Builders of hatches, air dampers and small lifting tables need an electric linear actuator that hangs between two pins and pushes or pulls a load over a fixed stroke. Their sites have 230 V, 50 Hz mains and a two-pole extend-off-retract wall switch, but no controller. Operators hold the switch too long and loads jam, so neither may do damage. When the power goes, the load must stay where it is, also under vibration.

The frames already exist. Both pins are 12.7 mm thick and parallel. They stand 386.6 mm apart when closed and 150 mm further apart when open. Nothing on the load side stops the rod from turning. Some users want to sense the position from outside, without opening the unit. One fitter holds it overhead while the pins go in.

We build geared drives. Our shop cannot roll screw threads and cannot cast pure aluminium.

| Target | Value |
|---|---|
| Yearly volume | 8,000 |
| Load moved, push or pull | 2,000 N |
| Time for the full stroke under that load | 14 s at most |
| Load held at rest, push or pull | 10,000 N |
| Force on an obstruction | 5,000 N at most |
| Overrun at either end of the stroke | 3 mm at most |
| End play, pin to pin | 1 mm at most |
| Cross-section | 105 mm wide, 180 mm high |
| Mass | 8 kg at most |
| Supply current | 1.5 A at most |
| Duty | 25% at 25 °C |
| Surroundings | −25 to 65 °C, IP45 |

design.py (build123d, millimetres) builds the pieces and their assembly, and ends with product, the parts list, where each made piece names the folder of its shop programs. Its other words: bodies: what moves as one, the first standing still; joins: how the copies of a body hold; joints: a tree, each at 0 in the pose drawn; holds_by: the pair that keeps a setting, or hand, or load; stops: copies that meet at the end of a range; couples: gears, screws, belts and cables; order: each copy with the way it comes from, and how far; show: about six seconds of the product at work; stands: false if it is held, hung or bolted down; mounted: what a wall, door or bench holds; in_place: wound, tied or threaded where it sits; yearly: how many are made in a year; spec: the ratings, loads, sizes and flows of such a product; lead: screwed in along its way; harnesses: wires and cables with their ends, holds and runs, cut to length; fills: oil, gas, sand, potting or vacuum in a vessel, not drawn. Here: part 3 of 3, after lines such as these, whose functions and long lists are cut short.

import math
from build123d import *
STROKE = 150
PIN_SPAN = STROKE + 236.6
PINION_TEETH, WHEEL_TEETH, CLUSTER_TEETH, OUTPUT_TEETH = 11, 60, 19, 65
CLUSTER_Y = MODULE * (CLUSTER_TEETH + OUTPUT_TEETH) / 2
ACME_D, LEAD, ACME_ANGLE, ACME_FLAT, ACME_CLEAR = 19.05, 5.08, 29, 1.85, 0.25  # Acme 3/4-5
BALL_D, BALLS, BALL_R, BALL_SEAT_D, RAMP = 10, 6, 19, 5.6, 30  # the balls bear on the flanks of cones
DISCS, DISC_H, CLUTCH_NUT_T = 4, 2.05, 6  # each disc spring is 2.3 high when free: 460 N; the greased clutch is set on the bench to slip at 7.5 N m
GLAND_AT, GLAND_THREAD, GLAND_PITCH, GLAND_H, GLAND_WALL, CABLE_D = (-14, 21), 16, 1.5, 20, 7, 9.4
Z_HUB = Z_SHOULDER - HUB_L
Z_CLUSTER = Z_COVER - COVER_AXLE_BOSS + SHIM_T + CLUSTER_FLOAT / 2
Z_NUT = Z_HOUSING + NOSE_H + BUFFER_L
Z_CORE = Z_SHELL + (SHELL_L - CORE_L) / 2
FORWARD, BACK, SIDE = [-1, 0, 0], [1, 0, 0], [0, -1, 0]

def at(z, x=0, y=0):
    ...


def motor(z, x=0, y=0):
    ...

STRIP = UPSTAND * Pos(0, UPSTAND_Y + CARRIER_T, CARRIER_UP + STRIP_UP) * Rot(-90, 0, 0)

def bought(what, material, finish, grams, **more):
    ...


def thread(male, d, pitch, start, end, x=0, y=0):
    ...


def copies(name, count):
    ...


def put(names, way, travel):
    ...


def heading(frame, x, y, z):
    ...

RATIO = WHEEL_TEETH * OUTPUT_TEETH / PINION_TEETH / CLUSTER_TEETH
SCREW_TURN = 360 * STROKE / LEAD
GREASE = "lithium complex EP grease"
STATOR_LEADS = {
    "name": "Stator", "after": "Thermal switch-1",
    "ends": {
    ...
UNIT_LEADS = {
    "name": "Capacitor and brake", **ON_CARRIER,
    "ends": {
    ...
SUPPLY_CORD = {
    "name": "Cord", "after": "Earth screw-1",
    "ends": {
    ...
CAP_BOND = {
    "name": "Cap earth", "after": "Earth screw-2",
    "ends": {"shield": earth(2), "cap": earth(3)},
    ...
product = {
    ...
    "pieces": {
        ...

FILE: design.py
        "Strip screw": {"bought": "TAPPING 2.2x9.5"},
        "Cable gland": bought("black low-dome cable gland, M16 x 1.5, sealing and gripping a 9.4 mm cord, IP68", "pa6", "black plastic", 6.4,
                              threads=[thread(True, GLAND_THREAD, GLAND_PITCH, 0, -8)]),
    },

    "bodies": {
        "frame": ["Front housing-1"],
        "rotor": ["Motor shaft-1", "Rotor core-1", "Rotor cage-1", *copies("Motor bearing inner ring", 2), "Brake key-1", "Brake disc-1"],
        "cluster": ["Cluster pinion-1", "Cluster wheel-1", *copies("Needle bearing cup", 2)],
        # output gear and balls turn with the screw only until the clutch slips
        "screw": ["Lead screw-1", "Clutch hub-1", "Drive key-1", "Lock nut-1", "Output gear-1", *copies("Clutch ball", BALLS), *copies("Pressure plate", 2), *copies("Disc spring", DISCS),
                  "Clutch nut-1", "Thrust bearing shaft washer-1", "Tail bearing shaft washer-1", "End shim-1", "Stop washer-1", "Buffer-1", "Tip washer-1", "Tip screw-1"],
        "rod": ["Rod-1", "Front adapter-1", "Rod O-ring-1", "Drive nut-1", "Nut guide-1", "Circlip-1", *copies("Magnet", 3)],
    },
    "joins": [
        *[[name, "Front housing-1", "press"] for name in ("Dowel-1", "Dowel-2", "Axle pin-1", "Bush-1")],
        ["Tail bush-1", "Rear adapter-1", "press"], ["Rear buffer-1", "Bush-1", "press"], ["Vent membrane-1", "Rear cover-1", "glue"],
        *[[name, "Cluster pinion-1", "press"] for name in copies("Needle bearing cup", 2)],
        ["Cluster wheel-1", "Cluster pinion-1", "press"], ["Rod-1", "Front adapter-1", "crimp"], ["Rod seal-1", "Front plate-1", "press"], ["Guide bush-1", "Front plate-1", "press"],
        *[[name, "Nut guide-1", "press"] for name in copies("Magnet", 3)],
        ["Tip screw-1", "Lead screw-1", "glue"], ["Rod-1", "Drive nut-1", "glue"], ["Adapter nut-1", "Rear adapter-1", "glue"], ["Clutch nut-1", "Clutch hub-1", "glue"],  # thread lock
        *[[name, "Drive shield-1", "glue"] for name in copies("Motor screw", 4)],  # thread lock
        # windings, papers and thermal switch are laced, then bonded by the stator's varnish
        ["Outer winding-1", "Stator core-1", "glue"], ["Inner winding-1", "Stator core-1", "glue"], *[[name, "Outer winding-1", "glue"] for name in copies("Phase paper", 2)],
        ["Thermal switch-1", "Outer winding-1", "glue"], ["Thermal switch-1", "Inner winding-1", "glue"],
        ["Stator core-1", "Motor shell-1", "press"], ["Rotor cage-1", "Rotor core-1", "overmould"], ["Rotor core-1", "Motor shaft-1", "press"],
        *[[name, "Motor shaft-1", "press"] for name in copies("Motor bearing inner ring", 2)],
    ],
    "joints": [
        {"name": "motor", "type": "hinge", "on": "frame", "moves": "rotor", "at": list(motor(Z_CORE).position), "axis": BACK, "range": [0, SCREW_TURN * RATIO],
         "holds_by": ["Brake body-1", "Brake disc-1"]},
        {"name": "cluster", "type": "hinge", "on": "frame", "moves": "cluster", "at": list(at(Z_CLUSTER, 0, CLUSTER_Y).position), "axis": BACK},
        {"name": "screw", "type": "hinge", "on": "frame", "moves": "screw", "at": list(at(Z_HUB).position), "axis": BACK},
        {"name": "stroke", "type": "slide", "on": "frame", "moves": "rod", "at": list(at(Z_NUT).position), "axis": FORWARD, "range": [0, STROKE]},
    ],
    "couples": [
        {"follows": "cluster", "drive": "motor", "ratio": -PINION_TEETH / WHEEL_TEETH, "between": ["Cluster wheel-1", "Motor shaft-1"]},
        {"follows": "screw", "drive": "cluster", "ratio": -CLUSTER_TEETH / OUTPUT_TEETH, "between": ["Output gear-1", "Cluster pinion-1"]},
        {"follows": "stroke", "drive": "screw", "ratio": LEAD / 360, "between": ["Drive nut-1", "Lead screw-1"]},
    ],
    "stops": [{"joint": "stroke", "at": 0, "between": ["Drive nut-1", "Rear buffer-1"]}, {"joint": "stroke", "at": STROKE, "between": ["Drive nut-1", "Stop washer-1"]}],
    # greased for life at assembly: gears, clutch and bearings; screw, nut and stop washer
    "fills": [{"in": "Rear cover-1", "of": GREASE, "litres": 0.04}, {"in": "Cover tube-1", "of": GREASE, "litres": 0.015}],
    "harnesses": [STATOR_LEADS, UNIT_LEADS, SUPPLY_CORD, CAP_BOND],
    "order": [
        {"group": "rotor", "steps": [
            {"put": ["Rotor core-1"]}, put("Rotor cage-1", FORWARD, 80), put("Motor shaft-1", BACK, 180),  # the cage is cast in place, not slid in
            put(["Motor bearing inner ring-1", "Motor bearing outer ring-1"], BACK, 35), put(["Motor bearing inner ring-2", "Motor bearing outer ring-2"], FORWARD, 35)]},
        {"group": "cap", "steps": [
            {"put": ["Motor cap-1"]}, put("Cable gland-1", FORWARD, 15), *[put(name, BACK, 70) for name in ("Toothed washer-3", "Earth tag-3", "Earth screw-3")]]},
        {"group": "drive end", "steps": [{"put": ["Drive shield-1"]}, put("Shell O-ring-1", FORWARD, 10)]},
        {"group": "brake end", "steps": [{"put": ["Brake shield-1"]}, put("Shell O-ring-2", BACK, 10), put("Wave washer-1", BACK, 15), put("Grommet-1", FORWARD, 10)]},
        {"group": "carrier", "steps": [{"put": ["Carrier-1"]}, put("Terminal strip-1", heading(STRIP, 0, 0, 1), 10), put(copies("Strip screw", 2), heading(STRIP, 0, 0, 1), 20)]},
        {"group": "motor", "steps": [
            {"put": ["Stator core-1"]}, {"put": ["Outer winding-1"], "in_place": "wound"}, {"put": copies("Phase paper", 2), "in_place": "wound"},
            {"put": ["Inner winding-1"], "in_place": "wound"}, put("Thermal switch-1", FORWARD, 10), put("Motor shell-1", BACK, 130), put("@drive end", BACK, 20),
            put("@rotor", FORWARD, 180), put("@brake end", FORWARD, 35), put(copies("Tie bolt", 4), BACK, 140),
            put("Brake key-1", SIDE, 5), put(["Brake body-1", "Brake disc-1"], FORWARD, 20), put(copies("Brake screw", 3), FORWARD, 40),
            put(copies("Standoff", 2), FORWARD, 30), put("@carrier", FORWARD, 10), put("Run capacitor-1", FORWARD, 30), put(copies("Carrier screw", 2), FORWARD, 40),
            put("Cap gasket-1", FORWARD, 70),  # before the earth lead ties the cap to the shield
            *[put(f"{name}-1", FORWARD, 70) for name in ("Toothed washer", "Earth tag", "Earth screw")],
            put("Toothed washer-2", FORWARD, 70), {"put": ["Earth tag-2"], "path": [[-10, 0, 0], [0, -35, 0]]}, put("Earth screw-2", FORWARD, 70),  # its barrel goes under the carrier
            put("@cap", FORWARD, 70), put(copies("Cap washer", 2), FORWARD, 65), put(copies("Cap screw", 2), FORWARD, 75)]},
        {"group": "cluster", "steps": [
            {"put": ["Cluster pinion-1"]}, put("Cluster wheel-1", FORWARD, 12),
            put(["Needle bearing cup-1", "Needle bearing needles-1"], BACK, 10), put(["Needle bearing cup-2", "Needle bearing needles-2"], FORWARD, 15)]},
        {"group": "clutch", "steps": [
            {"put": ["Clutch hub-1"]}, put("Output gear-1", BACK, 30), put(copies("Clutch ball", BALLS), BACK, 30),
            *[put(name, BACK, 20) for name in ("Pressure plate-1", *copies("Disc spring", DISCS), "Pressure plate-2", "Clutch nut-1")]]},
        {"group": "adapter", "steps": [{"put": ["Front adapter-1"]}, put("Rod O-ring-1", BACK, 10)]},
        {"group": "screw", "steps": [
            {"put": ["Drive nut-1"]}, put("Nut guide-1", FORWARD, 45), put("Circlip-1", FORWARD, 20), put(copies("Magnet", 3), BACK, 10),
            {**put("Lead screw-1", BACK, 195), "lead": LEAD, "at": list(at(Z_NUT).position)},
            *[put(name, FORWARD, 20) for name in ("Stop washer-1", "Buffer-1", "Tip washer-1", "Tip screw-1")], put("Rod-1", FORWARD, 180)]},
        {"group": "cover", "steps": [
            {"put": ["Rear adapter-1"]}, put("Tail bush-1", FORWARD, 25), put("Adapter O-ring-1", BACK, 45), put("Rear cover-1", BACK, 85), put("Adapter nut-1", BACK, 40),
            put("Vent membrane-1", FORWARD, 45)]},
        {"group": "front", "steps": [{"put": ["Front plate-1"]}, put("Guide bush-1", FORWARD, 25), put("Rod seal-1", FORWARD, 10)]},
        {"put": ["Front housing-1"]}, put("Bush-1", FORWARD, 15), put(["Dowel-1", "Dowel-2", "Axle pin-1"], BACK, 15), put(["Motor O-ring-1", "Rear gasket-1"], FORWARD, 20),
        put("@motor", FORWARD, 40), put(copies("Motor screw", 4), BACK, 30), put("Rear buffer-1", FORWARD, 10), put("@screw", FORWARD, 100),
        put(["Thrust bearing race-1", "Thrust bearing shaft washer-1"], BACK, 80), put("Shim-1", BACK, 30), put("@cluster", BACK, 30),
        put("Drive key-1", SIDE, 5), put("@clutch", BACK, 70), put("Lock nut-1", BACK, 30), put("End shim-1", BACK, 20), put(["Tail bearing race-1", "Tail bearing shaft washer-1"], BACK, 20),
        put("Shim-2", BACK, 10), put("Joint gasket-1", BACK, 60),
        put("@cover", BACK, 60), put("Top bolt-1", BACK, 55), put("Cover tube-1", FORWARD, 315), put(copies("Long bolt", 4), BACK, 85),
        put("Front gasket-1", FORWARD, 55), put("@front", FORWARD, 65), put(copies("Front bolt", 4), FORWARD, 30),
        put("@adapter", FORWARD, 30),  # last: its hole is turned parallel to the rear one, then the rod is rolled and staked
    ],
    "show": [{"move": {"motor": SCREW_TURN * RATIO}, "seconds": 3.5, "steady": True}, {"move": {"motor": 0}, "seconds": 3, "steady": True}],
    "stands": False,
    "mounted": ["Rear adapter-1"],
    "spec": {
        "volts": 230, "watts": 250, "ip": 45, "celsius": [-25, 65], "rpm": 2800, "size": [410, 93, 163], "grams": 8400,
        "mates": [["Front adapter-1", "mounting pin 12.7"], ["Rear adapter-1", "mounting pin 12.7"]],
        "work": [{"drive": "motor", "by": "motor", "out": "stroke", "travel": STROKE, "newtons": 2250, "rated": 330}],
        "loads": [{"on": "Front adapter-1", "newtons": 11350, "way": way, "at": list(at(PIN_SPAN).position)} for way in (BACK, FORWARD)],
    },
}
